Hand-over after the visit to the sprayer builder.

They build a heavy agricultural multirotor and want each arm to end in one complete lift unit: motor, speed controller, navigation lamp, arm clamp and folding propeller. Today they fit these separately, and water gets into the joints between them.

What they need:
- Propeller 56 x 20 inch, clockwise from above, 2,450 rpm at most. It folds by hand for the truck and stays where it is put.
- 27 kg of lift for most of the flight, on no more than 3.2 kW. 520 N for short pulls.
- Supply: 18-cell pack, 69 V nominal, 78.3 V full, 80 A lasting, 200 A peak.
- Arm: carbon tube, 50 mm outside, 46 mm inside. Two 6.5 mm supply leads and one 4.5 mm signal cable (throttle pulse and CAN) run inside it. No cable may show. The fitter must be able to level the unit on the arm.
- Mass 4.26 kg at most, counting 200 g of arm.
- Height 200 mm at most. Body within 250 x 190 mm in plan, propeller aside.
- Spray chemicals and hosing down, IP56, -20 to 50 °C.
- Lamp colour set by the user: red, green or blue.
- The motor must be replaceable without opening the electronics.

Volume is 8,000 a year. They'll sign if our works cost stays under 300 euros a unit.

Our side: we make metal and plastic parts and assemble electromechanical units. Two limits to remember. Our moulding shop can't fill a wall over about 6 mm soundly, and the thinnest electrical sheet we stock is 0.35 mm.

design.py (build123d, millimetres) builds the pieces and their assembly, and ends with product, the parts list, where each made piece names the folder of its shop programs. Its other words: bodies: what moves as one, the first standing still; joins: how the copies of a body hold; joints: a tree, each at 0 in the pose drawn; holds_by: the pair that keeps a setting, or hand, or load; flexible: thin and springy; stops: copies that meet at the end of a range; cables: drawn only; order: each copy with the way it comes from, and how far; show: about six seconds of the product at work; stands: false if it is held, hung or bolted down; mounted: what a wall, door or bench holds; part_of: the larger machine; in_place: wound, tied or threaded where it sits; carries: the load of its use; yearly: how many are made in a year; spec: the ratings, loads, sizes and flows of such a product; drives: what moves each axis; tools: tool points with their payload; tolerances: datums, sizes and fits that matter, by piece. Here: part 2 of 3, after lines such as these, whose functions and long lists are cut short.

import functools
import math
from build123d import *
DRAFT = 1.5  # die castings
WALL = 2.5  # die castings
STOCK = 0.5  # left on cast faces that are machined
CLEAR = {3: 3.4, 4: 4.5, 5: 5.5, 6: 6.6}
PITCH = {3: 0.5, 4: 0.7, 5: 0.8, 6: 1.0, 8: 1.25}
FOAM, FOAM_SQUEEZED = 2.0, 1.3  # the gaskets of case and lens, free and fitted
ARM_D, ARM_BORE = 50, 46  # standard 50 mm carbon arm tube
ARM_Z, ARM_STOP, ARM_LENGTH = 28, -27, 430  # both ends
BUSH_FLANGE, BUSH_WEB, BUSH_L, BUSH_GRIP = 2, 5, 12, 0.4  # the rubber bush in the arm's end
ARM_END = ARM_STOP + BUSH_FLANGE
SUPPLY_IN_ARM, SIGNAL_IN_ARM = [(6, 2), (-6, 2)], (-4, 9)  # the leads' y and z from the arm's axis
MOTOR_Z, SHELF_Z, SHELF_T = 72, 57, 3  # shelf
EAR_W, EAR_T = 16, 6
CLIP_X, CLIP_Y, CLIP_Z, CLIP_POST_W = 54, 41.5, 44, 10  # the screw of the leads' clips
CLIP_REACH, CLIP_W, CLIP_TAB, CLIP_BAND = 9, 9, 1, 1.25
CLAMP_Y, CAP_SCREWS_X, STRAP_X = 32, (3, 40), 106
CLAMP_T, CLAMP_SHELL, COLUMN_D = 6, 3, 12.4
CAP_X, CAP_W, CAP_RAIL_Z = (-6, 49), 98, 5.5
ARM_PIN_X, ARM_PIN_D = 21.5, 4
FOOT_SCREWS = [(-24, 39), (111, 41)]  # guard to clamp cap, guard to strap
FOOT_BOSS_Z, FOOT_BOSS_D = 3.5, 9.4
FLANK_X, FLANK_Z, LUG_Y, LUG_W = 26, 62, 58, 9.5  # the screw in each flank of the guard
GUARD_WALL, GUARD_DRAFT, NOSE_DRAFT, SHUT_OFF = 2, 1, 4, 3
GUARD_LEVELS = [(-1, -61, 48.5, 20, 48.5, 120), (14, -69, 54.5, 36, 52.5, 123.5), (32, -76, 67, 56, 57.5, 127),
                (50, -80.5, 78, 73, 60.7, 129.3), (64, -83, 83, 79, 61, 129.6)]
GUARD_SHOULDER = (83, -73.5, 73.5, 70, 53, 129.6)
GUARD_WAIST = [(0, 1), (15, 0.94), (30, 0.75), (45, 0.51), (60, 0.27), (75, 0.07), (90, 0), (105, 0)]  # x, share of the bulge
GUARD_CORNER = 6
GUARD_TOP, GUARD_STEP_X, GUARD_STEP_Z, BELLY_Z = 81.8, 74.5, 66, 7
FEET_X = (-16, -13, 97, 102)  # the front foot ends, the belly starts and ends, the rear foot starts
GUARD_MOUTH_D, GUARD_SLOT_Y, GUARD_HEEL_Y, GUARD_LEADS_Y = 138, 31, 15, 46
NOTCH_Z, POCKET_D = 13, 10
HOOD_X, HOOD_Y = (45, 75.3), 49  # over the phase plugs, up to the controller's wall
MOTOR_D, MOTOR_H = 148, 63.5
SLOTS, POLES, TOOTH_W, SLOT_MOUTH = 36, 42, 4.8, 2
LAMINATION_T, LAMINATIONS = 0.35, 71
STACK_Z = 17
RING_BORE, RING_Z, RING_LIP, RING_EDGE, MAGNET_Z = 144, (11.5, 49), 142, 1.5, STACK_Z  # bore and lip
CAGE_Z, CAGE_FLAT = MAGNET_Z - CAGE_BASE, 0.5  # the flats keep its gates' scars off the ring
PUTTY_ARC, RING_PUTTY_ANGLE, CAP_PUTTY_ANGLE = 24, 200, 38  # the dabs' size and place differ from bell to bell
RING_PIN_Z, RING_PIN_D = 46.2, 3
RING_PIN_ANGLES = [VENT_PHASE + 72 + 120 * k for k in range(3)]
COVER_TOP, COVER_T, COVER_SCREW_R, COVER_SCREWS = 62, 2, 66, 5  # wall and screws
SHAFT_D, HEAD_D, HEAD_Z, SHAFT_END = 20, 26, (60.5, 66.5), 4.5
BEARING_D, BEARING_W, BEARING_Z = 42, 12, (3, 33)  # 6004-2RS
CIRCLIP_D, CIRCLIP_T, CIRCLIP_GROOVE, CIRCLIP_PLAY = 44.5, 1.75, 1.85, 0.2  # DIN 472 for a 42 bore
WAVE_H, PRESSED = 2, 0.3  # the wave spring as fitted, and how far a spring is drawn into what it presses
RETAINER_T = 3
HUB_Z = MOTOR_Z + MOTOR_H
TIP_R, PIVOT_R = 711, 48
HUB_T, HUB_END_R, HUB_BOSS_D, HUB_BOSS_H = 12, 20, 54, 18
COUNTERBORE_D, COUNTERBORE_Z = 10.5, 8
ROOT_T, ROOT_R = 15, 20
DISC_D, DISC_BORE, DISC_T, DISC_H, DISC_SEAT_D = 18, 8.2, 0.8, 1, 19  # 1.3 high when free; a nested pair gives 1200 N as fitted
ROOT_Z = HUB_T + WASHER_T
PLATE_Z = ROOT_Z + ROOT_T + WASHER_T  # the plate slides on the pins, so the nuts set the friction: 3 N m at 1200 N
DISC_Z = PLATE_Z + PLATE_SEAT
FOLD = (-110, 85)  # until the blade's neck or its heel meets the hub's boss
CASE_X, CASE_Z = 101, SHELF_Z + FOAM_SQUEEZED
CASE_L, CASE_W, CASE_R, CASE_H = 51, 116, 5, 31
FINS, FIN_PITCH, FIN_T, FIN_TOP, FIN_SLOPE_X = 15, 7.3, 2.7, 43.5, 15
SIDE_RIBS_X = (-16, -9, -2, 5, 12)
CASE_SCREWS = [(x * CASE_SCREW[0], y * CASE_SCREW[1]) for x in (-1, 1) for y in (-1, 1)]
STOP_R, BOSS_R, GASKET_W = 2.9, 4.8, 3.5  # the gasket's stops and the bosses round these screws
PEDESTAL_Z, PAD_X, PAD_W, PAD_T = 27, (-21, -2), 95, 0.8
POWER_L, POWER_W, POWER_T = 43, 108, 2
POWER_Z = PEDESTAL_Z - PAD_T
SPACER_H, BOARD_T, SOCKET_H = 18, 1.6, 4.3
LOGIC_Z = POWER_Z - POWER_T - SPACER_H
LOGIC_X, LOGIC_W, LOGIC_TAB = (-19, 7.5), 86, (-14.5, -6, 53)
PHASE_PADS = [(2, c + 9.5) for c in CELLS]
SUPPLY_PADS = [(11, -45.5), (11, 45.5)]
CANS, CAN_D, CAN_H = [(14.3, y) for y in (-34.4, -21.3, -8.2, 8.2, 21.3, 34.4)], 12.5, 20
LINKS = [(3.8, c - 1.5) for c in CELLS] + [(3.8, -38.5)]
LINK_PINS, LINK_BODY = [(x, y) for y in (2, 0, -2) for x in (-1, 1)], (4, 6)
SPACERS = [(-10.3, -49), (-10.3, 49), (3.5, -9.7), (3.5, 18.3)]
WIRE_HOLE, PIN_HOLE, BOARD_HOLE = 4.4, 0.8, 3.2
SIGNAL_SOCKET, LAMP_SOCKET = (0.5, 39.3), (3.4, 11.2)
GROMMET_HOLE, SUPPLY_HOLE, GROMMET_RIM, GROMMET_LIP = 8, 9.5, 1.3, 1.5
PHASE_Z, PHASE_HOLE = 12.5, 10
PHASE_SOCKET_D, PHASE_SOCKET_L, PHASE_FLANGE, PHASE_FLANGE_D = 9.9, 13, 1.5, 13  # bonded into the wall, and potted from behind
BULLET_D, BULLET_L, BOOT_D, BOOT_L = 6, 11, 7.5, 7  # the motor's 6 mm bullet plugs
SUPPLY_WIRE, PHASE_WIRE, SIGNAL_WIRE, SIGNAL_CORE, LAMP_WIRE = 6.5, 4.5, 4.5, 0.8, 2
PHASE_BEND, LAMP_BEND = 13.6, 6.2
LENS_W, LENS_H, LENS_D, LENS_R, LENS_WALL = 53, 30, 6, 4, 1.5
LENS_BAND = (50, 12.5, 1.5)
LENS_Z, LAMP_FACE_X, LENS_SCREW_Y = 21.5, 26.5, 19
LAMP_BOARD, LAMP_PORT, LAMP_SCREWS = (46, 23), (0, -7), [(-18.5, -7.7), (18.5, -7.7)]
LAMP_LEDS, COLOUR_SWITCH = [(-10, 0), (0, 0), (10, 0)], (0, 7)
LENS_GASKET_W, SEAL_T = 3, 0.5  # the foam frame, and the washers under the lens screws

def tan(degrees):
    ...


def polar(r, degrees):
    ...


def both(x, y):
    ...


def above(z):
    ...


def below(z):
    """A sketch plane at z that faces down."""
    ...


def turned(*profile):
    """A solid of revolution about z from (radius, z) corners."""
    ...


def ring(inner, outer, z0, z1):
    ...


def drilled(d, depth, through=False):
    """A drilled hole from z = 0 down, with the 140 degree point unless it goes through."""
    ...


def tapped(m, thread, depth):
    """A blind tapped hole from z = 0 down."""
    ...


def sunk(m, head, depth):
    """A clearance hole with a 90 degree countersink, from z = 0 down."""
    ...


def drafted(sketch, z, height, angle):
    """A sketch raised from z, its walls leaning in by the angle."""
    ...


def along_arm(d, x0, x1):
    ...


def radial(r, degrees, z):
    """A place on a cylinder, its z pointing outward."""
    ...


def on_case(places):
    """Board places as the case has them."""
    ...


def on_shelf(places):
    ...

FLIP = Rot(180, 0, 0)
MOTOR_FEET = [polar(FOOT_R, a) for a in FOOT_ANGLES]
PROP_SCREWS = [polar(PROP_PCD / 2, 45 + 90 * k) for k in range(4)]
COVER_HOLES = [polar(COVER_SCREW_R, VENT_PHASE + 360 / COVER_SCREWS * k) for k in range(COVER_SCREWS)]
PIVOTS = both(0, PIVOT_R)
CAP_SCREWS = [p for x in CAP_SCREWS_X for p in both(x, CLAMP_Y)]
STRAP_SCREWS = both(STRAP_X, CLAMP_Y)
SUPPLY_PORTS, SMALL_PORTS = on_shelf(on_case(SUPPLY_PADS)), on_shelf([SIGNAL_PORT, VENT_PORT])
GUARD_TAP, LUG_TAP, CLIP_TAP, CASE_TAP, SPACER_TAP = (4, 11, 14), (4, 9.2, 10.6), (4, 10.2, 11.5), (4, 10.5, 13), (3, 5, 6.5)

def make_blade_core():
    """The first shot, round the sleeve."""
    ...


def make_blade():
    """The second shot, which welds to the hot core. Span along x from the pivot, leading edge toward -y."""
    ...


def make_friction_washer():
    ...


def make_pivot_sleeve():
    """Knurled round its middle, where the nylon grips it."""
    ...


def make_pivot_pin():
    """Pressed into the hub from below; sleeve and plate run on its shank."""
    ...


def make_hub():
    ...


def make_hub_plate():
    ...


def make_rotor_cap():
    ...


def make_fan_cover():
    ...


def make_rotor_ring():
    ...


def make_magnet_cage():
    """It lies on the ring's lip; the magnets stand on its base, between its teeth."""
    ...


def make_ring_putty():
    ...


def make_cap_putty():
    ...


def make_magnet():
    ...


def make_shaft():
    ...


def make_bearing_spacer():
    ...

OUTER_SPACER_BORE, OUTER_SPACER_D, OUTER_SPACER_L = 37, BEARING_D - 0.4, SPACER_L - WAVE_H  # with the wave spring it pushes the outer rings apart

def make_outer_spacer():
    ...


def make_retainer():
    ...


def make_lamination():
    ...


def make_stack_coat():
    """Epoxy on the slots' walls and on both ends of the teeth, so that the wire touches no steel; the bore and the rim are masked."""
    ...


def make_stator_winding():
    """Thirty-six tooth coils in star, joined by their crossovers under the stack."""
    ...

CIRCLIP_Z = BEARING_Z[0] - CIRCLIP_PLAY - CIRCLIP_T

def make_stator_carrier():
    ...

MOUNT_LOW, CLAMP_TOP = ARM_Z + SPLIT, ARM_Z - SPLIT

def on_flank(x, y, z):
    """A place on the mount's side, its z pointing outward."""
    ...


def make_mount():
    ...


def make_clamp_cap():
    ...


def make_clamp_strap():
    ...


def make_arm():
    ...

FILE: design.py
def make_arm_bush():
    """It shuts the arm's end, and grips the three leads clear of the carbon's edge."""
    flange, skirt = ARM_D / 2 - 0.2, (ARM_BORE + BUSH_GRIP) / 2
    with BuildPart() as bush:
        add(turned((0, 0), (flange, 0), (flange, BUSH_FLANGE), (skirt, BUSH_FLANGE), (skirt, BUSH_L - 2), (skirt - 1, BUSH_L),
                   (skirt - 2.5, BUSH_L), (skirt - 3, BUSH_WEB), (0, BUSH_WEB)))
        for places, wire in ((SUPPLY_IN_ARM, SUPPLY_WIRE), ([SIGNAL_IN_ARM], SIGNAL_WIRE)):
            with Locations(*places):
                add(ring(0, wire - BUSH_GRIP, 0, BUSH_WEB), mode=Mode.SUBTRACT)
    return bush.part


# ---------------------------------------------------------------- guard
def guard_plan(level, inset):
    """The guard's half outline at one height, moved in by inset; it starts a little across the seam."""
    z, nose, wide, radius, narrow, rear = level
    lean = 1 + (wide - narrow > 2) * 0.1
    nose, wide, radius, narrow, rear, corner = nose + inset * lean, wide - inset * lean, radius - inset * lean, narrow - inset, rear - inset, GUARD_CORNER - inset
    start, middle, end = [Vector(nose + radius, wide - radius) + polar(radius, a) for a in (180 - NOSE_DRAFT, 135, 90)]
    front = Wire([Edge.make_line((start.X - (start.Y + 3) * tan(NOSE_DRAFT), -3), start), Edge.make_three_point_arc(start, middle, end), Edge.make_line(end, (0, wide))])
    flank = [(x, narrow + (wide - narrow) * share) for x, share in GUARD_WAIST]
    points = [*[((front @ (k / 8)).X, (front @ (k / 8)).Y) for k in range(8)], *flank, (rear - corner, narrow)]
    side = Edge.make_spline([(x, y, z) for x, y in points], parameters=list(range(len(points))))
    turn = Edge.make_three_point_arc(side @ 1, (rear - corner + polar(corner, 45)[0], narrow - corner + polar(corner, 45)[1], z), (rear, narrow - corner, z))
    back = (rear + narrow * tan(GUARD_DRAFT), -3, z)
    return Face(Wire([side, turn, Edge.make_line(turn @ 1, back), Edge.make_line(back, side @ 0)]))


def guard_side_view(y, inset):
    """Feet, belly and top as seen from the side, drawn in toward the flank for draft."""
    d = inset + y * tan(GUARD_DRAFT)
    a, b, c, e = FEET_X
    low = d - FOOT_SCREWS[0][1] * tan(GUARD_DRAFT) / 2
    corners = [(-100, low), (a - d * 0.7, low), (b - d * 0.7, BELLY_Z + low), (c + d * 0.6, BELLY_Z + low), (e + d * 0.6, low), (150, low),
               (150, GUARD_STEP_Z - d), (GUARD_STEP_X - d, GUARD_STEP_Z - d), (GUARD_STEP_X - 1.5 - d, GUARD_TOP - d), (-100, GUARD_TOP - d)]
    return Face(Wire.make_polygon([(x, y, z) for x, z in corners]))


@functools.cache
def guard_body(inset):
    with BuildPart() as body:
        loft([guard_plan(level, inset) for level in GUARD_LEVELS])
        loft([guard_plan(level, inset) for level in (GUARD_LEVELS[-1], GUARD_SHOULDER)], ruled=True)
        loft([guard_side_view(y, inset) for y in (-inset, 90)], ruled=True, mode=Mode.INTERSECT)
    return body.part


@functools.cache
def guard_openings():
    """Under the rotor, round the controller, and along the arm."""
    with BuildPart() as openings:
        with BuildSketch(above(GUARD_STEP_Z - 5)) as plan:
            Circle(GUARD_MOUTH_D / 2)
            with Locations((70, 0)):
                Rectangle(60, 2 * GUARD_LEADS_Y)
            with Locations((CASE_X, 0)):
                Trapezoid(CASE_L + 1 + CASE_W * tan(SHUT_OFF), CASE_W / 2 + 0.4, 90 - SHUT_OFF, align=(Align.CENTER, Align.MIN))
            fillet([v for v in plan.vertices() if v.X > MOTOR_D / 2 and v.Y > CASE_W / 2], CASE_R)
        extrude(amount=30)
        with BuildSketch(above(-5)):
            Polygon((ARM_STOP + 4, -5), (150, -5), (150, GUARD_HEEL_Y), (FEET_X[3] + 3, GUARD_HEEL_Y), (FEET_X[3] + 1.5, GUARD_SLOT_Y),
                    (ARM_STOP + 7, GUARD_SLOT_Y), align=None)
        extrude(amount=20)
        add(along_arm(ARM_D + 2, STRAP_X, 150))
        with BuildSketch(Plane.YZ.offset(STRAP_X)):
            Polygon((-5, ARM_Z), (GUARD_HEEL_Y, ARM_Z), (GUARD_HEEL_Y, SHELF_Z - SHELF_T - 2), (GUARD_SLOT_Y, SHELF_Z - SHELF_T - 1), (GUARD_SLOT_Y, 75), (-5, 75), align=None)
        extrude(amount=40)
        with BuildSketch(Plane.XZ):  # the clamp cap's rail shows in this notch
            with Locations((sum(CAP_X) / 2, 0)):
                Rectangle(CAP_X[1] - CAP_X[0] + 2 + CAP_W * tan(SHUT_OFF), 2 * NOTCH_Z + (CAP_W + 6) * tan(SHUT_OFF))
        extrude(amount=-70, taper=SHUT_OFF)
    return openings.part


@functools.cache
def guard_bosses():
    with BuildPart() as bosses:
        add(on_flank(FLANK_X, LUG_Y, FLANK_Z) * turned((0, 0), (POCKET_D / 2 + 1.2, 0), (POCKET_D / 2 + 1.9, 30), (0, 30)))
        for x, y in FOOT_SCREWS:
            with BuildSketch(above(0.5)):
                Polygon((x - 4.5, y - 5), (x + 4.5, y - 5), (x + 5.5, y + 16), (x - 5.5, y + 16), align=None)
            extrude(amount=FOOT_BOSS_Z - 0.5)
    return bosses.part


def guard_pocket():
    r = CLEAR[4] / 2
    return on_flank(FLANK_X, LUG_Y, FLANK_Z) * turned((0, 0), (r, 0), (r + 0.05, GUARD_WALL), (POCKET_D / 2 - 0.4, GUARD_WALL), (POCKET_D / 2 + 0.2, 35), (0, 35))


@functools.cache
def guard_room():
    with BuildPart() as room:
        add(guard_body(GUARD_WALL))
        add(guard_openings())
        add(guard_bosses(), mode=Mode.SUBTRACT)
    return room.part


def guard_hood_end(y):
    """The hood's section, which follows the draft of the guard's roof."""
    (x0, x1), d = HOOD_X, y * tan(GUARD_DRAFT)
    low, top = GUARD_TOP - GUARD_WALL + 0.1 - d, GUARD_TOP - 0.1 - d
    return Face(Wire.make_polygon([(x0, y, low), (x1 - d, y, low), (x1 - d, y, top), (x0, y, top)]))


def guard_hood():
    """It carries the roof on under the rotor's ring and hides the phase plugs from above."""
    with BuildPart() as hood:
        loft([guard_hood_end(y) for y in (0, HOOD_Y)], ruled=True)
        add(ring(0, GUARD_MOUTH_D + 1, GUARD_STEP_Z, GUARD_TOP + 1), mode=Mode.SUBTRACT)
    return hood.part


FOOT_SCREW_Z = 0.5


def make_guard_far():
    with BuildPart() as guard:
        add(guard_body(0))
        add(guard_room(), mode=Mode.SUBTRACT)
        add(guard_hood())
        add(guard_pocket(), mode=Mode.SUBTRACT)
        with Locations(*[(x, y, FOOT_SCREW_Z) for x, y in FOOT_SCREWS]):
            add(FLIP * sunk(4, 9, FOOT_BOSS_Z), mode=Mode.SUBTRACT)
    return guard.part


def make_guard_near():
    with BuildPart() as guard:
        add(make_guard_far())
        mirror(about=Plane.XZ, mode=Mode.REPLACE)
    return guard.part


# ---------------------------------------------------------------- controller
CEILING = CASE_H - WALL
CAST_RIM = FOAM_SQUEEZED + STOCK
PHASE_PORTS = [y for _, y in on_case(PHASE_PADS)]
FRONT_WALL_X = -CASE_L / 2 + (PHASE_Z - PHASE_FLANGE_D / 2 + CAST_RIM) * tan(DRAFT)
LAMP_TURN_X = LAMP_SOCKET[0] + 2 * LAMP_BEND


def case_corners(reach, radius):
    """The four corners, from reach inboard of their screws."""
    with BuildSketch() as corners:
        with Locations(*[(x + math.copysign(10 - reach, x), y + math.copysign(10 - reach, y)) for x, y in CASE_SCREWS]):
            RectangleRounded(20, 20, radius)
    return corners.sketch


@functools.cache
def case_room():
    with BuildSketch() as plan:  # the room, with a boss in each corner
        Rectangle(CASE_L - 2 * WALL, CASE_W - 2 * WALL)
        add(case_corners(BOSS_R, STOP_R), mode=Mode.SUBTRACT)
        fillet([v for v in plan.vertices() if abs(v.X) > CASE_L / 2 - WALL - 0.01 or abs(v.Y) > CASE_W / 2 - WALL - 0.01], 1.5)
    with BuildPart() as room:
        add(drafted(plan.sketch, -CAST_RIM, CEILING + CAST_RIM, DRAFT))
        with BuildSketch(below(CEILING)):  # the transistors' heat comes in here
            with Locations((PAD_X[1] + 0.4, 0)):
                RectangleRounded(CASE_L / 2, PAD_W + 4, 2, align=(Align.MAX, Align.CENTER))
        extrude(amount=CEILING - PEDESTAL_Z, taper=10, mode=Mode.SUBTRACT)
        with Locations(*on_case(SPACERS)):
            add(turned((0, POWER_Z), (3.2, POWER_Z), (3.6, CEILING), (0, CEILING)), mode=Mode.SUBTRACT)
    return room.part


@functools.cache
def controller_case_casting():
    with BuildPart() as fins:
        with BuildSketch(above(CASE_H - 1)):
            with GridLocations(0, FIN_PITCH, 1, FINS):
                RectangleRounded(CASE_L - 3, FIN_T, 1)
        extrude(amount=FIN_TOP - CASE_H + 1, taper=2)
        with BuildSketch(Plane.XZ):
            Polygon((FIN_SLOPE_X, FIN_TOP), (CASE_L / 2, CASE_H + 1), (CASE_L / 2, FIN_TOP), align=None)
        extrude(amount=CASE_W, both=True, mode=Mode.SUBTRACT)
    with BuildPart() as case:
        with BuildSketch(above(-CAST_RIM)):
            RectangleRounded(CASE_L, CASE_W, CASE_R)
        extrude(amount=CASE_H + CAST_RIM, taper=DRAFT)
        fillet(case.edges().group_by(Axis.Z)[-1], 1.5)
        add(fins.part)
        with BuildSketch(above(CASE_H - 1)):  # ribs on the outer fins
            with Locations(*[p for x in SIDE_RIBS_X for p in both(x, FIN_PITCH * (FINS - 1) / 2 + 2)]):
                RectangleRounded(FIN_T, 4.6, 1)
        extrude(amount=FIN_TOP - CASE_H - 1, taper=3)
        with Locations(*on_case(SPACERS)):
            add(turned((0, CASE_H - 1), (3.6, CASE_H - 1), (3.3, POWER_Z + 9.5), (0, POWER_Z + 9.5)))
        with BuildSketch(above(-CAST_RIM)):  # the lamp's seat
            with Locations((LAMP_FACE_X + 1.3 - 3, 0)):
                RectangleRounded(6, LENS_W + 6, 1.5)
        extrude(amount=CAST_RIM + LENS_Z + LENS_H / 2 + 1.5, taper=DRAFT)
        add(case_room(), mode=Mode.SUBTRACT)
    return case.part


LAMP_PLACE = Plane(origin=(LAMP_FACE_X, 0, LENS_Z), x_dir=(0, 1, 0), z_dir=(1, 0, 0)).location
LENS_SCREWS = [(-LENS_SCREW_Y, 0), (LENS_SCREW_Y, 0)]


def make_controller_case():
    with BuildPart() as case:
        add(controller_case_casting())
        split(bisect_by=above(-FOAM_SQUEEZED), keep=Keep.TOP)
        with BuildSketch():  # the gasket's face; the corners stay as its stops
            Rectangle(CASE_L + 10, CASE_W + 10)
            add(case_corners(STOP_R, STOP_R), mode=Mode.SUBTRACT)
        extrude(amount=-FOAM_SQUEEZED, mode=Mode.SUBTRACT)
        split(bisect_by=Plane.YZ.offset(LAMP_FACE_X), keep=Keep.BOTTOM)
        with Locations(*[(x, y, -FOAM_SQUEEZED) for x, y in CASE_SCREWS]):
            add(FLIP * tapped(*CASE_TAP), mode=Mode.SUBTRACT)
        with Locations(*[(x, y, POWER_Z) for x, y in on_case(SPACERS)]):
            add(FLIP * tapped(*SPACER_TAP), mode=Mode.SUBTRACT)
        with Locations(*[LAMP_PLACE * Pos(p) for p in LENS_SCREWS + LAMP_SCREWS]):
            add(drilled(3, 5.5, True), mode=Mode.SUBTRACT)
        add(LAMP_PLACE * Pos(LAMP_PORT) * drilled(GROMMET_HOLE, 5.5, True), mode=Mode.SUBTRACT)
        with Locations(*[Pos(-CASE_L / 2, y, PHASE_Z) * Rot(0, -90, 0) for y in PHASE_PORTS]):
            add(drilled(PHASE_HOLE, 4, True), mode=Mode.SUBTRACT)
    return case.part


def make_case_gasket():
    """It runs inboard of the screws, and the four stops locate it."""
    notch = STOP_R + 0.1
    with BuildSketch() as window:
        Rectangle(CASE_L - 2 * GASKET_W, CASE_W - 2 * GASKET_W)
        add(case_corners(notch + GASKET_W - 0.3, 5), mode=Mode.SUBTRACT)
    with BuildPart() as gasket:
        with BuildSketch():
            Rectangle(CASE_L, CASE_W)
            add(case_corners(notch, notch), mode=Mode.SUBTRACT)
            add(window.sketch, mode=Mode.SUBTRACT)
        extrude(amount=FOAM)
    return gasket.part


def make_thermal_pad():
    """Dispensed as a paste, it takes the gap that the board leaves and cures there, so it needs no clamping and bends nothing."""
    with BuildPart() as pad:
        with BuildSketch() as plan:
            with Locations((sum(PAD_X) / 2, 0)):
                Rectangle(PAD_X[1] - PAD_X[0], PAD_W)
            chamfer(plan.vertices().group_by(Axis.X)[0], 2)
            with Locations(*SPACERS[:2]):
                Circle(3.5, mode=Mode.SUBTRACT)
        extrude(amount=PAD_T)
    return pad.part


def board_holes(extra=()):
    with BuildSketch() as holes:
        with Locations(*SPACERS):
            Circle(BOARD_HOLE / 2)
        with Locations(*[(x + dx, y + dy) for x, y in LINKS for dx, dy in LINK_PINS]):
            Circle(PIN_HOLE / 2)
        for place in extra:
            with Locations(place):
                Circle(WIRE_HOLE / 2)
    return holes.sketch


def power_outline():
    with BuildSketch() as plan:
        Rectangle(POWER_L, POWER_W)
        with Locations(*[(x * POWER_L / 2, y * POWER_W / 2) for x in (-1, 1) for y in (-1, 1)]):
            Rectangle(13, 13, mode=Mode.SUBTRACT)
        fillet(plan.vertices(), 1.5)
    return plan.sketch


def make_power_board():
    with BuildPart() as board:
        with BuildSketch():
            add(power_outline())
            add(board_holes(PHASE_PADS + SUPPLY_PADS), mode=Mode.SUBTRACT)
        extrude(amount=POWER_T)
    return board.part


def make_logic_board():
    with BuildPart() as board:
        with BuildSketch() as plan:
            with Locations((sum(LOGIC_X) / 2, 0)):
                Rectangle(LOGIC_X[1] - LOGIC_X[0], LOGIC_W)
            with Locations((sum(LOGIC_TAB[:2]) / 2, 0)):
                Rectangle(LOGIC_TAB[1] - LOGIC_TAB[0], 2 * LOGIC_TAB[2])
            fillet(plan.vertices(), 1.5)
            add(board_holes(), mode=Mode.SUBTRACT)
        extrude(amount=BOARD_T)
    return board.part


def make_lamp_board():
    with BuildPart() as board:
        with BuildSketch():
            RectangleRounded(*LAMP_BOARD, 2)
            with Locations(*LENS_SCREWS, *LAMP_SCREWS):
                Circle(BOARD_HOLE / 2, mode=Mode.SUBTRACT)
        extrude(amount=BOARD_T)
    return board.part


def elbow(d, bend):
    """The room of a lead that comes along +x to the origin and bends up."""
    with BuildPart() as room:
        with BuildSketch(Plane.YZ):
            Circle(d / 2)
        revolve(axis=Axis((0, 0, bend), (0, -1, 0)), revolution_arc=90)
    return room.part


def make_potting():
    """Poured into the upturned case up to the logic board, it bonds the cans and the leads and takes their heat to the walls.
    The cans' vents and the two plugs stay free."""
    face = POWER_Z - POWER_T
    with BuildPart() as potting:
        add(case_room())
        split(bisect_by=above(LOGIC_Z), keep=Keep.TOP)
        extrude(Pos(0, 0, face) * power_outline(), amount=POWER_T, mode=Mode.SUBTRACT)
        add(Pos(0, 0, POWER_Z) * make_thermal_pad(), mode=Mode.SUBTRACT)
        for places, d in ((CANS, CAN_D), (SUPPLY_PADS, SUPPLY_WIRE), (SPACERS, 5.8)):
            with Locations(*on_case(places)):
                add(ring(0, d, LOGIC_Z, face), mode=Mode.SUBTRACT)
        with BuildSketch(above(LOGIC_Z)):
            with Locations(*on_case(LINKS)):
                Rectangle(*LINK_BODY)
        extrude(amount=SPACER_H + POWER_T + 0.6, mode=Mode.SUBTRACT)
        for x, y in on_case(PHASE_PADS):
            add(Pos(FRONT_WALL_X, y, PHASE_Z) * Rot(0, 90, 0) * ring(0, PHASE_SOCKET_D, 0, PHASE_SOCKET_L), mode=Mode.SUBTRACT)
            add(Pos(x - PHASE_BEND, y, PHASE_Z) * Rot(0, -90, 0) * ring(0, PHASE_WIRE, 0, WALL), mode=Mode.SUBTRACT)
            add(Pos(x - PHASE_BEND, y, PHASE_Z) * elbow(PHASE_WIRE, PHASE_BEND), mode=Mode.SUBTRACT)
        with Locations(*[LAMP_PLACE * Pos(p) for p in LENS_SCREWS + LAMP_SCREWS]):
            add(drilled(3, 4.6, True), mode=Mode.SUBTRACT)
        with BuildSketch(above(LOGIC_Z)):  # the lamp's lead
            with Locations((LAMP_TURN_X, 0)):
                Rectangle(2 * LAMP_BEND + 3, LAMP_WIRE)
        extrude(amount=LENS_Z + LAMP_PORT[1] + LAMP_WIRE / 2 - LOGIC_Z, mode=Mode.SUBTRACT)
    return potting.part


LENS_CUP = BOARD_T - FOAM_SQUEEZED
LENS_SEAT = LENS_CUP + LENS_WALL


def make_lens():
    band_w, band_h, band_d = LENS_BAND
    top = LENS_D + band_d
    with BuildPart() as lens:
        with BuildSketch():
            RectangleRounded(LENS_W, LENS_H, LENS_R)
        extrude(amount=LENS_D, taper=2)
        fillet(lens.edges().group_by(Axis.Z)[-1], 1.2)
        with BuildSketch(above(LENS_D)):  # the raised band across its face
            RectangleRounded(band_w, band_h, 2.5)
        extrude(amount=band_d, taper=10)
        fillet(lens.edges().group_by(Axis.Z)[-1], 0.6)
        with BuildSketch():
            RectangleRounded(LENS_W - 2 * LENS_WALL, LENS_H - 2 * LENS_WALL, LENS_R - LENS_WALL)
        extrude(amount=LENS_D - LENS_WALL, taper=2, mode=Mode.SUBTRACT)
        with BuildSketch(above(LENS_D - LENS_WALL)):
            Rectangle(2 * LENS_SCREW_Y, band_h - 2 * LENS_WALL - 1.5)
        extrude(amount=band_d, taper=10, mode=Mode.SUBTRACT)
        with Locations(*LENS_SCREWS):  # two cups seat on the lamp board, and so set the foam's squeeze
            add(turned((0, LENS_CUP), (4.2, LENS_CUP), (4.4, top - 1), (0, top - 1)))
            add(turned((0, LENS_CUP), (CLEAR[3] / 2, LENS_CUP), (CLEAR[3] / 2 + 0.03, LENS_SEAT), (3.05, LENS_SEAT), (3.2, top), (0, top)), mode=Mode.SUBTRACT)
    return lens.part


def make_lens_gasket():
    with BuildPart() as gasket:
        with BuildSketch():
            RectangleRounded(LENS_W, LENS_H, LENS_R)
            RectangleRounded(LENS_W - 2 * LENS_GASKET_W, LENS_H - 2 * LENS_GASKET_W, LENS_R - LENS_GASKET_W + 0.5, mode=Mode.SUBTRACT)
        extrude(amount=FOAM)
    return gasket.part


# ---------------------------------------------------------------- bought parts
def screw(m, length, head, key):
    """A screw whose head, given as (radius, z) corners, bears on z = 0."""
    with BuildPart() as part:
        add(turned((0, -length), (m / 2 - 0.12 * m, -length), (m / 2, 0.12 * m - length), *head, (0, head[-1][1])))
        with BuildSketch(below(head[-1][1])):
            RegularPolygon(key / 2, 6, major_radius=False)
        extrude(amount=0.4 * m, mode=Mode.SUBTRACT)
    return part.part


def cap_screw(m, length):
    r, key = {5: (4.25, 4), 6: (5, 5)}[m]
    return screw(m, length, [(m / 2, 0), (r, 0), (r, 0.9 * m), (r - 0.1 * m, m)], key)


def button_screw(m, length):
    r, key = {3: (2.85, 2), 4: (3.8, 2.5)}[m]
    return screw(m, length, [(m / 2, 0), (r, 0), (r, 0.08 * m), (0.8 * r, 0.33 * m), (0.45 * r, 0.55 * m)], key)


def sunk_screw(m, length):
    return screw(m, length, [(m / 2, -0.62 * m), (1.12 * m, 0)], {3: 2, 4: 2.5}[m])


def make_lock_nut():
    with BuildPart() as nut:
        with BuildSketch():
            RegularPolygon(6.5, 6, major_radius=False)
        extrude(amount=6.8)
        add(turned((0, 6.8), (6.1, 6.8), (5.2, 9.2), (0, 9.2)))
        add(ring(0, 8, 0, 9.2), mode=Mode.SUBTRACT)
    return nut.part


def spring_pin(d, length):
    """As it sits in its hole; free, it is 0.4 thicker."""
    bore = 0.3 * d
    with BuildPart() as pin:
        add(turned((bore, 0), (d / 2 - 0.2, 0), (d / 2, 0.5), (d / 2, length - 0.5), (d / 2 - 0.2, length), (bore, length)))
        Box(d, 0.3, length, align=(Align.MIN, Align.CENTER, Align.MIN), mode=Mode.SUBTRACT)
    return pin.part


def make_wave_spring():
    """One open turn of 0.45 strip with four waves."""
    strip, rise = 0.45, WAVE_H + PRESSED - 0.45
    sections = [Rot(0, 0, a) * Pos((OUTER_SPACER_D - 3.3) / 2, 0, (strip + rise * (1 - math.cos(math.radians(4 * a)))) / 2) * Rot(90, 0, 0) * Face.make_rect(3.3, strip)
                for a in range(0, 346, 15)]
    with BuildPart() as spring:
        loft(sections)
    return spring.part


def make_disc_spring():
    inner, outer = DISC_BORE / 2, DISC_D / 2
    return turned((outer, -PRESSED), (outer, DISC_T - PRESSED), (inner, DISC_H), (inner, DISC_H - DISC_T))


def lead_clip(wire):
    """A rubber-lined P-clip: its tabs lie on z = 0 round the screw, its loop toward -y."""
    r = wire / 2 + CLIP_BAND
    with BuildPart() as clip:
        with BuildSketch(Plane.YZ):
            with Locations((-CLIP_REACH, 0)):
                Rectangle(CLIP_REACH + CLIP_W / 2, CLIP_TAB, align=Align.MIN)
            with Locations((-CLIP_REACH, r)):
                Circle(r)
                Circle(wire / 2, mode=Mode.SUBTRACT)
        extrude(amount=CLIP_W / 2, both=True)
        add(ring(0, CLEAR[4], 0, CLIP_TAB), mode=Mode.SUBTRACT)
    return clip.part


def make_bearing_outer():
    r = BEARING_D / 2
    return turned((13.6, 0.3), (17.5, 0.3), (17.5, 0), (r, 0), (r, BEARING_W), (17.5, BEARING_W), (17.5, BEARING_W - 0.3), (13.6, BEARING_W - 0.3))


def make_circlip():
    with BuildPart() as clip:
        with BuildSketch():
            Circle(CIRCLIP_D / 2)
            Circle(18.2, mode=Mode.SUBTRACT)
            Rectangle(CIRCLIP_D, 8, align=(Align.MIN, Align.CENTER), mode=Mode.SUBTRACT)
        extrude(amount=CIRCLIP_T)
    return clip.part


SPACER_STUD, SPACER_NUT = 6, 6


def make_board_spacer():
    with BuildPart() as spacer:
        with BuildSketch():
            RegularPolygon(2.5, 6, major_radius=False)
        extrude(amount=SPACER_H)
        add(ring(0, 3, SPACER_H, SPACER_H + SPACER_STUD))
        add(ring(0, 3, 0, SPACER_NUT + 2), mode=Mode.SUBTRACT)
    return spacer.part


def make_board_link():
    with BuildPart() as link:
        with BuildSketch(above(SOCKET_H + 0.5), above(SPACER_H - 1.5)):
            Rectangle(*LINK_BODY)
        extrude(amount=1.5)
        with BuildSketch(above(SOCKET_H - 3)):
            with Locations(*LINK_PINS):
                Rectangle(0.5, 0.5)
        extrude(amount=SPACER_H - SOCKET_H + POWER_T + 3.6)
    return link.part


def make_link_socket():
    with BuildPart() as socket:
        Box(*LINK_BODY, SOCKET_H, align=(Align.CENTER, Align.CENTER, Align.MIN))
        with Locations(*LINK_PINS):
            Box(0.5, 0.5, BOARD_T + 0.8, align=(Align.CENTER, Align.CENTER, Align.MAX))
        with Locations(*[(x, y, SOCKET_H) for x, y in LINK_PINS]):
            Box(0.5, 0.5, 3.6, align=(Align.CENTER, Align.CENTER, Align.MAX), mode=Mode.SUBTRACT)
    return socket.part


def make_lamp_led():
    with BuildPart() as led:
        Box(5, 5, 1.6, align=(Align.CENTER, Align.CENTER, Align.MIN))
        add(ring(0, 4, 1.3, 2), mode=Mode.SUBTRACT)
    return led.part


def make_colour_switch():
    """Three slides, one for each colour."""
    with BuildPart() as switch:
        Box(5.3, 5.6, 2.5, align=(Align.CENTER, Align.CENTER, Align.MIN))
        with Locations(*[(1.27 * k, 0, 2.5) for k in (-1, 0, 1)]):
            Box(0.6, 0.8, 0.4, align=(Align.CENTER, Align.CENTER, Align.MIN))
    return switch.part


PLUG = (30, 30, 18)


def make_harness_plug():
    with BuildPart() as plug:
        with BuildSketch(Plane.YZ) as face:
            Rectangle(*PLUG[1:])
            chamfer(face.vertices().group_by(Axis.Y)[0], 4)
        extrude(amount=PLUG[0] / 2, both=True)
        with BuildSketch(Plane.YZ.offset(PLUG[0] / 2)):
            with Locations((-6, -2), (6, -2)):
                Circle(4.5)
            with Locations((0, 5)):
                Rectangle(14, 3)
        extrude(amount=-12, mode=Mode.SUBTRACT)
    return plug.part


def grommet(wire, hole):
    """In the shelf, as stretched by its lead."""
    bore, neck, lip, top = wire / 2, hole / 2, hole / 2 + GROMMET_RIM, SHELF_T + GROMMET_LIP
    return turned((bore, -GROMMET_LIP), (lip, -GROMMET_LIP), (lip, 0), (neck, 0), (neck, SHELF_T), (lip, SHELF_T), (lip, top), (bore, top))


def make_phase_socket():
    """Its flange lies on z = 0; the gold-plated contact in the insulator is closed at its solder cup."""
    r, rim = PHASE_SOCKET_D / 2, PHASE_FLANGE_D / 2
    with BuildPart() as socket:
        add(turned((0, -PHASE_FLANGE), (rim, -PHASE_FLANGE), (rim, 0), (r, 0), (r, PHASE_SOCKET_L), (0, PHASE_SOCKET_L)))
        add(ring(0, BULLET_D, -PHASE_FLANGE, BULLET_L - 1), mode=Mode.SUBTRACT)
    return socket.part


def make_phase_plug():
    r, nose = BULLET_D / 2, BULLET_L - PHASE_FLANGE
    return turned((0, -PHASE_FLANGE - BOOT_L), (BOOT_D / 2 - 0.5, -PHASE_FLANGE - BOOT_L), (BOOT_D / 2, -PHASE_FLANGE), (r, -PHASE_FLANGE), (r, nose - 1), (r - 1, nose), (0, nose))


def make_breather():
    with BuildPart() as breather:
        add(grommet(4, GROMMET_HOLE))
        add(ring(0, 5, -GROMMET_LIP, 0.3 - GROMMET_LIP))  # the membrane
    return breather.part


MOTOR, PROP, CASE = Pos(0, 0, MOTOR_Z), Pos(0, 0, HUB_Z), Pos(CASE_X, 0, CASE_Z)
LAMP = CASE * LAMP_PLACE
LENS = LAMP * Pos(0, 0, FOAM_SQUEEZED)

if __name__ == "__main__":
    blade, blade_core, washer, sleeve = make_blade(), make_blade_core(), make_friction_washer(), make_pivot_sleeve()
    lamination, magnet = make_lamination(), make_magnet()
    outer, inner = make_bearing_outer(), ring(SHAFT_D, 27, 0, BEARING_W)
    m3, m4, m5, m6 = button_screw(3, 8), button_screw(4, 12), cap_screw(5, 20), cap_screw(6, 20)
    m3_sunk, m4_sunk, lamp_screw, pin, nut = sunk_screw(3, 10), sunk_screw(4, 12), button_screw(3, 6), make_pivot_pin(), make_lock_nut()
    motor_screw, flank_screw, ring_pin = cap_screw(5, 16), button_screw(4, 10), spring_pin(RING_PIN_D, 6)
    spacer, link, socket, seal = make_board_spacer(), make_board_link(), make_link_socket(), ring(3.2, 5.8, 0, SEAL_T)
    disc, supply_clip, led = make_disc_spring(), lead_clip(SUPPLY_WIRE), make_lamp_led()
    supply_grommet, phase_socket, phase_plug = grommet(SUPPLY_WIRE, SUPPLY_HOLE), make_phase_socket(), make_phase_plug()
    assembly = Compound(children=[
        Location() * make_mount(),  # Mount-1
        Location() * make_arm(),  # Arm-1
        Plane.YZ.offset(ARM_STOP).location * Pos(0, ARM_Z) * make_arm_bush(),  # Arm bush-1
        Location() * make_clamp_cap(),  # Clamp cap-1
        Location() * make_clamp_strap(),  # Clamp strap-1
        Pos(ARM_PIN_X, 0, 0.2) * spring_pin(ARM_PIN_D, 6),  # Arm pin-1
        *[Pos(x, y, CLAMP_TOP - CLAMP_T) * FLIP * m5 for x, y in CAP_SCREWS + STRAP_SCREWS],  # Clamp screw, thread lock
        Location() * make_guard_near(),  # Guard near half-1
        Location() * make_guard_far(),  # Guard far half-1
        *[on_flank(FLANK_X, side * (LUG_Y + GUARD_WALL), FLANK_Z) * flank_screw for side in (-1, 1)],  # Flank screw, thread lock
        *[on_flank(CLIP_X, side * CLIP_Y, CLIP_Z) * Rot(0, 0, 90 + 90 * side) * supply_clip for side in (-1, 1)],  # Supply clip
        on_flank(CLIP_X, -CLIP_Y - CLIP_TAB, CLIP_Z) * Rot(0, 0, 180) * lead_clip(SIGNAL_WIRE),  # Signal clip-1
        *[on_flank(CLIP_X, y, CLIP_Z) * flank_screw for y in (-CLIP_Y - 2 * CLIP_TAB, CLIP_Y + CLIP_TAB)],  # Clip screw, thread lock
        *[Pos(x, y, FOOT_SCREW_Z) * FLIP * m4_sunk for p in FOOT_SCREWS for x, y in both(*p)],  # Foot screw, thread lock
        MOTOR * make_stator_carrier(),  # Stator carrier-1
        *[MOTOR * Pos(0, 0, STACK_Z + k * LAMINATION_T) * lamination for k in range(LAMINATIONS)],  # Stator lamination
        MOTOR * Pos(0, 0, STACK_Z) * make_stack_coat(),  # Stack coat-1
        MOTOR * Pos(0, 0, STACK_Z) * make_stator_winding(),  # Stator winding-1
        *[Pos(x, y, MOTOR_Z - EAR_T) * FLIP * motor_screw for x, y in MOTOR_FEET],  # Motor screw, thread lock
        *[MOTOR * Pos(0, 0, z) * outer for z in BEARING_Z],  # Bearing outer ring
        *[MOTOR * Pos(0, 0, z) * inner for z in BEARING_Z],  # Bearing inner ring
        MOTOR * Pos(0, 0, BEARING_Z[0] + BEARING_W) * make_bearing_spacer(),  # Bearing spacer-1

        MOTOR * Pos(0, 0, BEARING_Z[1] - OUTER_SPACER_L) * make_outer_spacer(),  # Outer spacer-1
        MOTOR * Pos(0, 0, BEARING_Z[0] + BEARING_W) * make_wave_spring(),  # Wave spring-1
        MOTOR * Pos(0, 0, CIRCLIP_Z) * make_circlip(),  # Circlip-1
        MOTOR * make_shaft(),  # Shaft-1
        MOTOR * Pos(0, 0, BEARING_Z[0] - RETAINER_T) * make_retainer(),  # Retainer-1
        MOTOR * Pos(0, 0, BEARING_Z[0] - RETAINER_T) * FLIP * cap_screw(6, 16),  # Retainer screw, thread lock-1
        MOTOR * make_rotor_cap(),  # Rotor cap-1
        MOTOR * make_rotor_ring(),  # Rotor ring-1
        *[MOTOR * radial(MOTOR_D / 2 - 6.2, a, RING_PIN_Z) * ring_pin for a in RING_PIN_ANGLES],  # Ring pin
        MOTOR * Pos(0, 0, CAGE_Z) * make_magnet_cage(),  # Magnet cage-1
        *[MOTOR * Rot(0, 0, 360 / POLES * k) * Pos(0, 0, MAGNET_Z) * magnet for k in range(POLES)],  # Magnet
        MOTOR * make_fan_cover(),  # Fan cover-1
        *[MOTOR * Pos(x, y, COVER_TOP) * m3_sunk for x, y in COVER_HOLES],  # Cover screw, thread lock
        MOTOR * Rot(0, 0, RING_PUTTY_ANGLE) * make_ring_putty(),  # Ring balancing putty-1
        MOTOR * Rot(0, 0, CAP_PUTTY_ANGLE) * make_cap_putty(),  # Cap balancing putty-1
        PROP * make_hub(),  # Hub-1
        PROP * Pos(0, 0, PLATE_Z) * make_hub_plate(),  # Hub plate-1
        *[PROP * Pos(x, y, COUNTERBORE_Z) * m6 for x, y in PROP_SCREWS],  # Hub screw, thread lock
        *[PROP * Rot(0, 0, a) * Pos(PIVOT_R, 0, ROOT_Z) * blade for a in (-90, 90)],  # Propeller blade
        *[PROP * Rot(0, 0, a) * Pos(PIVOT_R, 0, ROOT_Z) * blade_core for a in (-90, 90)],  # Blade core
        *[PROP * Pos(x, y, z) * washer for z in (HUB_T, ROOT_Z + ROOT_T) for x, y in PIVOTS],  # Friction washer
        *[PROP * Pos(x, y, z) * disc for z in (DISC_Z, DISC_Z + DISC_T) for x, y in PIVOTS],  # Disc spring
        *[PROP * Pos(x, y, ROOT_Z) * sleeve for x, y in PIVOTS],  # Pivot sleeve
        *[PROP * Pos(x, y, 0) * pin for x, y in PIVOTS],  # Pivot pin
        *[PROP * Pos(x, y, DISC_Z + DISC_T + DISC_H) * nut for x, y in PIVOTS],  # Pivot lock nut
        CASE * make_controller_case(),  # Controller case-1
        CASE * Pos(0, 0, -(FOAM + FOAM_SQUEEZED) / 2) * make_case_gasket(),  # Case gasket-1
        *[Pos(x, y, SHELF_Z - SHELF_T) * FLIP * m4 for x, y in on_shelf(CASE_SCREWS)],  # Case screw, thread lock
        CASE * Pos(0, 0, POWER_Z) * make_thermal_pad(),  # Thermal pad-1
        CASE * Pos(0, 0, POWER_Z) * FLIP * make_power_board(),  # Power board-1
        CASE * Pos(0, 0, LOGIC_Z) * FLIP * make_logic_board(),  # Logic board-1
        *[CASE * Pos(x, y, LOGIC_Z) * spacer for x, y in on_case(SPACERS)],  # Board spacer, thread lock
        *[CASE * Pos(x, y, LOGIC_Z) * link for x, y in on_case(LINKS)],  # Board link
        *[CASE * Pos(x, y, LOGIC_Z) * socket for x, y in on_case(LINKS)],  # Link socket
        *[CASE * Pos(x, y, LOGIC_Z - BOARD_T) * FLIP * m3 for x, y in on_case(SPACERS)],  # Board screw, thread lock
        CASE * make_potting(),  # Potting-1
        *[Pos(x, y, SHELF_Z - SHELF_T) * supply_grommet for x, y in SUPPLY_PORTS],  # Supply grommet
        Pos(*SMALL_PORTS[0], SHELF_Z - SHELF_T) * grommet(SIGNAL_WIRE, GROMMET_HOLE),  # Signal grommet-1
        *[CASE * Pos(FRONT_WALL_X, y, PHASE_Z) * Rot(0, 90, 0) * phase_socket for y in PHASE_PORTS],  # Phase socket
        *[CASE * Pos(FRONT_WALL_X, y, PHASE_Z) * Rot(0, 90, 0) * phase_plug for y in PHASE_PORTS],  # Phase plug
        Pos(*SMALL_PORTS[1], SHELF_Z - SHELF_T) * make_breather(),  # Breather vent-1
        LAMP * Pos(0, 0, (FOAM_SQUEEZED - FOAM) / 2) * make_lens_gasket(),  # Lens gasket-1
        LAMP * make_lamp_board(),  # Lamp board-1
        *[LAMP * Pos(x, y, BOARD_T) * led for x, y in LAMP_LEDS],  # Lamp LED
        LAMP * Pos(*COLOUR_SWITCH, BOARD_T) * make_colour_switch(),  # Colour switch-1
        *[LAMP * Pos(x, y, BOARD_T) * lamp_screw for x, y in LAMP_SCREWS],  # Lamp screw, thread lock
        LENS * make_lens(),  # Lens-1
        *[LENS * Pos(x, y, LENS_SEAT) * seal for x, y in LENS_SCREWS],  # Lens screw seal
        *[LENS * Pos(x, y, LENS_SEAT + SEAL_T) * m3 for x, y in LENS_SCREWS],  # Lens screw, nylon patch
        Pos(ARM_END + ARM_LENGTH - PLUG[0] / 2, 0, ARM_Z + 4) * make_harness_plug(),  # Harness plug-1
    ])


# ---------------------------------------------------------------- product
def copies(piece, count, first=1):
    return [f"{piece}-{k}" for k in range(first, first + count)]


def made(folder, material, finish, **more):
    return {"folder": folder, "material": material, "finish": finish, **more}


def put(what, way, travel, **more):
    return {"put": [what] if isinstance(what, str) else what, "from": way, "travel": travel, **more}


def thread(m, z0, z1, male=True):
    return {"male": male, "d": m, "pitch": PITCH[m], "from": [0, 0, z0], "to": [0, 0, z1]}


def lead(d, finish, *way):
    """A cable on the frame through (point, direction) pairs."""
    return {"d": d, "finish": finish, "through": [["frame", [round(v, 2) for v in p], list(w)] for p, w in way]}


UP, DOWN, OUT, IN, NEAR, FAR = [0, 0, 1], [0, 0, -1], [-1, 0, 0], [1, 0, 0], [0, -1, 0], [0, 1, 0]
BLACK, GUARD_GREY = "#1c1c1d paint", "#3a3a3b plastic"
ARM_MOUTH = ARM_END + ARM_LENGTH
POWER_FACE = CASE_Z + POWER_Z - POWER_T


def harness(d, finish, start, clip, port, end_z):
    """From the plug along the arm, through its bush, round in the guard's nose, back beside the mount through its clip, and up through the shelf."""
    (y, z), turn, rise, start = clip, ARM_STOP - 6, 3.1 * d, (start[0], ARM_Z + start[1])
    r = abs(y - start[0]) / 2
    side = math.copysign(1, y)
    return lead(d, finish, ((ARM_MOUTH - PLUG[0], *start), OUT), ((ARM_MOUTH / 2, *start), OUT), ((0, *start), OUT), ((turn, *start), OUT),
                ((turn - r, (y + start[0]) / 2, (z + start[1]) / 2), (0, side, (z - start[1]) / (2 * r))), ((turn, y, z), IN), ((CLIP_X, y, z), IN),
                ((port[0] - rise, port[1], min(z, SHELF_Z - SHELF_T - rise + 1)), IN), ((*port, min(z + rise, SHELF_Z - SHELF_T + 1)), UP), ((*port, end_z), UP))


def signal_core(k, colour):
    """One core of five, from the cable's end over its grommet to the socket on the logic board."""
    (x, y), r = SMALL_PORTS[0], 3.1 * SIGNAL_CORE
    return lead(SIGNAL_CORE, colour, ((x + 0.85 * k, y, SHELF_Z + GROMMET_LIP), UP), ((x + 0.9 * k, y + r, SHELF_Z + GROMMET_LIP + r), FAR),
                ((SOCKET_X + 1.25 * k, SOCKET_Y - 1, SHELF_Z + GROMMET_LIP + r), FAR))


def phase_tail(x, y):
    """From the power board to the solder cup of its socket."""
    z, r = CASE_Z + PHASE_Z, PHASE_BEND
    return lead(PHASE_WIRE, "black rubber", ((x, y, z + r), DOWN), ((x - r, y, z), OUT), ((CASE_X + FRONT_WALL_X + PHASE_SOCKET_L - 1, y, z), OUT))


def motor_lead(y, r, start, end):
    """From its plug round under the coils and up to them, long enough to draw the plug."""
    way, low, top = math.copysign(1, end - start), MOTOR_Z + 4.5, MOTOR_Z + STACK_Z - 3
    along = [((*polar(r, a), low), (*polar(1, a + 90 * way), 0)) for a in (start, (start + end) / 2, end)]
    return lead(PHASE_WIRE, "black rubber", ((CASE_X + FRONT_WALL_X - PHASE_FLANGE - BOOT_L, y, CASE_Z + PHASE_Z), OUT), *along,
                ((*polar(r, end + 15 * way), top), (*polar(0.3, end + 105 * way), 1)))


MOTOR_LEADS = [(61, 42, 80), (57, -32, -55), (63, -55, -90)]  # radius, and the angles between which each follows it
(SOCKET_X, SOCKET_Y), (LAMP_X, LAMP_Y) = on_shelf(on_case([SIGNAL_SOCKET, LAMP_SOCKET]))
SUPPLY_CLIP = (CLIP_Y + CLIP_BAND + SUPPLY_WIRE / 2, CLIP_Z - CLIP_REACH)
SIGNAL_CLIP = (-CLIP_Y - CLIP_TAB - CLIP_BAND - SIGNAL_WIRE / 2, CLIP_Z + CLIP_REACH)
LAMP_PORT_Z = CASE_Z + LENS_Z + LAMP_PORT[1]
ROTOR = ["Shaft-1", "Rotor cap-1", "Rotor ring-1", "Fan cover-1", "Retainer-1", "Retainer screw, thread lock-1", "Bearing spacer-1", "Hub-1", "Hub plate-1",
         *copies("Bearing inner ring", 2), *copies("Ring pin", 3), *copies("Magnet", POLES), *copies("Cover screw, thread lock", COVER_SCREWS),
         *copies("Hub screw, thread lock", 4), *copies("Friction washer", 4), *copies("Disc spring", 4), *copies("Pivot pin", 2), *copies("Pivot lock nut", 2),
         "Magnet cage-1", "Ring balancing putty-1", "Cap balancing putty-1"]
STACK = copies("Stator lamination", LAMINATIONS)

product = {
    "name": "X13 spraying drone rotor drive with folding propeller",
    "yearly": 8000,
    "part_of": "agricultural multirotor",
    "stands": False,
    "mounted": ["Arm-1"],
    "pieces": {
        "Mount": made("mount", "aluminium A380", BLACK),
        "Clamp cap": made("clamp_cap", "aluminium A380", BLACK),
        "Clamp strap": made("clamp_strap", "aluminium A380", BLACK),
        "Guard near half": made("guard_near", "PA6-GF30", GUARD_GREY),
        "Guard far half": made("guard_far", "PA6-GF30", GUARD_GREY),
        "Stator carrier": made("stator_carrier", "aluminium A380", BLACK),
        "Stator lamination": made("lamination", "electrical steel M270-35A", "dark grey steel"),  # bonded to each other as well as to the carrier
        "Shaft": made("shaft", "stainless steel 420", "stainless steel"),
        "Bearing spacer": made("bearing_spacer", "stainless steel 303", "stainless steel"),
        "Outer spacer": made("outer_spacer", "aluminium 6061-T6", "aluminium"),
        "Retainer": made("retainer", "stainless steel 303", "stainless steel"),
        "Rotor cap": made("rotor_cap", "aluminium A380", "#242425 paint"),
        "Rotor ring": made("rotor_ring", "mild steel S235", "#242425 paint"),
        "Magnet cage": made("magnet_cage", "PBT-GF30", "black plastic"),
        "Fan cover": made("fan_cover", "PA6-GF30", "#111112 plastic"),
        "Hub": made("hub", "aluminium 6061-T6", "#1d1d1e anodised"),
        "Hub plate": made("hub_plate", "aluminium 6061-T6", "#1d1d1e anodised"),
        "Propeller blade": made("blade", "PA6-GF30", "#555557 plastic"),
        "Blade core": made("blade_core", "PA6-GF30", "#555557 plastic"),
        "Friction washer": made("friction_washer", "acetal (POM)", "black plastic"),  # PTFE-filled
        "Pivot sleeve": made("pivot_sleeve", "phosphor bronze", "bronze"),
        "Pivot pin": made("pivot_pin", "stainless steel 420", "stainless steel"),
        "Controller case": made("controller_case", "aluminium A380", BLACK),
        "Case gasket": made("case_gasket", "foam", "black rubber"),  # closed-cell EPDM: 0.3 N a mm, which the shelf doesn't bend under
        "Power board": made("power_board", "FR4", "green"),
        "Logic board": made("logic_board", "FR4", "green"),
        "Lamp board": made("lamp_board", "FR4", "white"),
        "Lens": made("lens", "PC", "#e9e9e4 plastic"),  # opal, translucent
        "Lens gasket": made("lens_gasket", "foam", "black rubber"),  # closed-cell EPDM
        "Arm bush": made("arm_bush", "rubber EPDM", "black rubber"),
        "Arm": {"bought": "carbon fibre tube 50 x 46", "material": "carbon fibre", "finish": "#1e1e1f plastic", "grams": 200},
        "Stack coat": {"bought": "epoxy resin powder for slot insulation, class H", "material": "epoxy resin", "finish": "#2f7d4f plastic", "grams": 12},
        # Only the wire is bought: the maker winds it on the coated stack, and dips the whole stator in varnish
        "Stator winding": {"bought": "enamelled copper wire, class 200, three-phase stator winding 45 rpm/V, 69 V 3500 W", "material": "copper", "finish": "copper", "grams": 420},
        "Magnet": {"bought": "neodymium arc magnet N42SH 25 x 9 x 2.5, ground to 0.05", "material": "neodymium", "finish": "nickel", "grams": 4.2},
        "Ring balancing putty": {"bought": "filled epoxy resin for balancing", "material": "epoxy resin", "finish": "#3a6ea8 plastic", "grams": 0.3},
        "Cap balancing putty": {"bought": "filled epoxy resin for balancing", "material": "epoxy resin", "finish": "#3a6ea8 plastic", "grams": 0.4},
        "Thermal pad": {"bought": "two-part silicone gap filler, 3.5 W/mK, cures in place", "material": "silicone", "finish": "#7fa6c9 rubber", "grams": 4},
        "Potting": {"bought": "two-part silicone potting compound, 1.5 W/mK, V0", "material": "silicone", "finish": "grey rubber", "grams": 150},
        "Bearing outer ring": {"bought": "BEARING 6004", "grams": 48},
        "Bearing inner ring": {"bought": "BEARING 6004", "grams": 21},
        "Wave spring": {"bought": "wave spring for a 42 bearing, 3 free, 100 N at 2", "material": "stainless spring steel 301", "finish": "stainless steel", "grams": 1.5, "flexible": True},
        "Disc spring": {"bought": "disc spring 18 x 8.2 x 0.8, 1.3 free, 600 N at 1.0", "material": "stainless spring steel 301", "finish": "stainless steel",
                        "grams": 1.3, "flexible": True},
        "Circlip": {"bought": "circlip DIN 472 42 x 1.75", "material": "stainless spring steel 301", "finish": "stainless steel", "grams": 5.4, "flexible": True},
        "Arm pin": {"bought": "slotted spring pin ISO 8752 4 x 6", "material": "stainless spring steel 301", "finish": "stainless steel", "grams": 0.4},
        "Ring pin": {"bought": "slotted spring pin ISO 8752 3 x 6", "material": "spring steel", "finish": "black zinc steel", "grams": 0.2},
        "Clamp screw, thread lock": {"bought": "ISO4762 M5x20", "finish": "stainless steel"},
        "Motor screw, thread lock": {"bought": "ISO4762 M5x16", "finish": "stainless steel"},
        "Retainer screw, thread lock": {"bought": "ISO4762 M6x16", "finish": "stainless steel"},
        "Hub screw, thread lock": {"bought": "ISO4762 M6x20", "finish": "black zinc steel"},
        "Flank screw, thread lock": {"bought": "ISO7380 M4x10", "finish": "black zinc steel"},
        "Clip screw, thread lock": {"bought": "ISO7380 M4x10", "finish": "black zinc steel"},
        "Case screw, thread lock": {"bought": "ISO7380 M4x12", "finish": "stainless steel"},
        "Foot screw, thread lock": {"bought": "ISO10642 M4x12", "finish": "stainless steel"},
        "Cover screw, thread lock": {"bought": "ISO10642 M3x10", "finish": "black zinc steel"},
        "Board screw, thread lock": {"bought": "ISO7380 M3x8"},
        "Lamp screw, thread lock": {"bought": "ISO7380 M3x6"},
        "Lens screw, nylon patch": {"bought": "ISO7380 M3x8", "finish": "stainless steel"},
        "Lens screw seal": {"bought": "PTFE sealing washer 3.2 x 5.8 x 0.5", "material": "PTFE", "finish": "white plastic"},
        "Pivot lock nut": {"bought": "ISO7040 M8", "finish": "stainless steel"},
        "Board spacer, thread lock": {"bought": "hexagon spacer M3 x 18, male-female", "material": "brass", "finish": "nickel", "grams": 3,
                                      "threads": [thread(3, SPACER_H, SPACER_H + SPACER_STUD), thread(3, 0, SPACER_NUT + 2, False)]},
        "Board link": {"bought": "stacking pin header 2 x 3, 2 mm pitch, for boards 18 apart", "material": "brass", "finish": "black plastic", "grams": 0.5},
        "Link socket": {"bought": "socket strip 2 x 3, 2 mm pitch, 4.3 high", "material": "PBT-GF30", "finish": "black plastic", "grams": 0.2},
        "Lamp LED": {"bought": "light-emitting diode 5 x 5 x 1.6, red, green and blue, 20 mA a colour", "material": "PBT-GF30", "finish": "white plastic", "grams": 0.1},
        "Colour switch": {"bought": "slide switch, 3 poles, 1.27 pitch, surface mount, 25 mA", "material": "PBT-GF30", "finish": "black plastic", "grams": 0.2},
        "Supply clip": {"bought": "rubber-lined P-clip 6, for M4", "material": "stainless steel 304", "finish": "stainless steel", "grams": 2},
        "Signal clip": {"bought": "rubber-lined P-clip 4, for M4", "material": "stainless steel 304", "finish": "stainless steel", "grams": 1.6},
        "Supply grommet": {"bought": "grommet, bore 6 for a 6.5 lead, hole 9.5, panel 3", "material": "silicone", "finish": "black rubber"},
        "Signal grommet": {"bought": "grommet, bore 4 for a 4.5 lead, hole 8, panel 3", "material": "rubber EPDM", "finish": "black rubber"},
        "Phase socket": {"bought": "insulated panel socket for a 6 mm bullet plug, 150 A, hole 10", "material": "PBT-GF30", "finish": "black plastic", "grams": 3.5},
        "Phase plug": {"bought": "6 mm bullet plug with a sealing boot, 150 A", "material": "brass", "finish": "black rubber", "grams": 3.5},
        "Breather vent": {"bought": "push-in membrane breather vent for an 8 hole", "material": "rubber EPDM", "finish": "black rubber"},
        "Harness plug": {"bought": "keyed anti-spark plug, 2 power poles of 8 mm, 120 A lasting and 250 A peak, 100 V, and 5 signal pins", "material": "PA6",
                         "finish": "black plastic", "grams": 35},
    },
    "bodies": {"frame": ["Mount-1"], "rotor": ROTOR,
               "near blade": ["Propeller blade-1", "Blade core-1", "Pivot sleeve-1"], "far blade": ["Propeller blade-2", "Blade core-2", "Pivot sleeve-2"]},
    "joins": [
        ["Clamp cap-1", "Arm-1", "clamp"], ["Clamp strap-1", "Arm-1", "clamp"], ["Arm pin-1", "Clamp cap-1", "press"], ["Arm bush-1", "Arm-1", "press"],
        *[[sheet, "Stator carrier-1", "glue"] for sheet in STACK],
        ["Stack coat-1", STACK[-1], "glue"], ["Stack coat-1", STACK[0], "glue"],
        ["Stator winding-1", "Stack coat-1", "glue"],  # wound round the teeth and varnished
        ["Circlip-1", "Stator carrier-1", "snap"],
        *[[race, "Shaft-1", "press"] for race in copies("Bearing inner ring", 2)],  # a light fit on js5; the retainer's clamp holds them
        ["Shaft-1", "Rotor cap-1", "press"], ["Rotor ring-1", "Rotor cap-1", "glue"],
        *[[pin, "Rotor ring-1", "press"] for pin in copies("Ring pin", 3)],
        *[[magnet, "Rotor ring-1", "glue"] for magnet in copies("Magnet", POLES)],
        ["Magnet cage-1", "Rotor ring-1", "glue"], ["Ring balancing putty-1", "Rotor ring-1", "glue"], ["Cap balancing putty-1", "Rotor cap-1", "glue"],
        *[[pin, "Hub-1", "press"] for pin in copies("Pivot pin", 2)],
        *[[f"{outer}-{k}", f"{inner}-{k}", "overmould"] for k in (1, 2)
          for outer, inner in (("Blade core", "Pivot sleeve"), ("Propeller blade", "Blade core"), ("Propeller blade", "Pivot sleeve"))],
        ["Thermal pad-1", "Controller case-1", "glue"], ["Potting-1", "Controller case-1", "glue"],
        *[[link, "Power board-1", "solder"] for link in copies("Board link", 4)],
        *[[socket, "Logic board-1", "solder"] for socket in copies("Link socket", 4)],
        *[[part, "Lamp board-1", "solder"] for part in (*copies("Lamp LED", 3), "Colour switch-1")],
        # The rubber is squeezed through its hole and its lip springs out behind the wall
        *[[g, "Mount-1", "snap"] for g in (*copies("Supply grommet", 2), "Signal grommet-1", "Breather vent-1")],
        *[[socket, "Controller case-1", "glue"] for socket in copies("Phase socket", 3)],
        *[[plug, socket, "press"] for plug, socket in zip(copies("Phase plug", 3), copies("Phase socket", 3))],  # by the plug's sprung leaves
    ],
    "joints": [
        {"name": "rotor", "type": "hinge", "on": "frame", "moves": "rotor", "at": [0, 0, MOTOR_Z + BEARING_Z[1]], "axis": DOWN},
        {"name": "near fold", "type": "hinge", "on": "rotor", "moves": "near blade", "at": [0, -PIVOT_R, HUB_Z + ROOT_Z + ROOT_T / 2], "axis": UP,
         "range": list(FOLD), "holds_by": ["Friction washer-3", "Propeller blade-1"]},
        {"name": "far fold", "type": "hinge", "on": "rotor", "moves": "far blade", "at": [0, PIVOT_R, HUB_Z + ROOT_Z + ROOT_T / 2], "axis": UP,
         "range": list(FOLD), "holds_by": ["Friction washer-4", "Propeller blade-2"]},
    ],
    "stops": [{"joint": joint, "at": at, "between": [blade, "Hub-1"]} for joint, blade in zip(("near fold", "far fold"), copies("Propeller blade", 2)) for at in FOLD],
    "drives": [{"joint": "rotor", "by": ["Stator winding-1", "Rotor ring-1"], "rated": 15, "peak": 31, "speed": 14700, "brake": False}],
    "tools": [{"on": "Hub-1", "at": [0, 0, HUB_Z + HUB_BOSS_H], "payload_kg": 27}],
    "carries": [{"on": ["Hub-1"], "newtons": 520, "way": UP}],
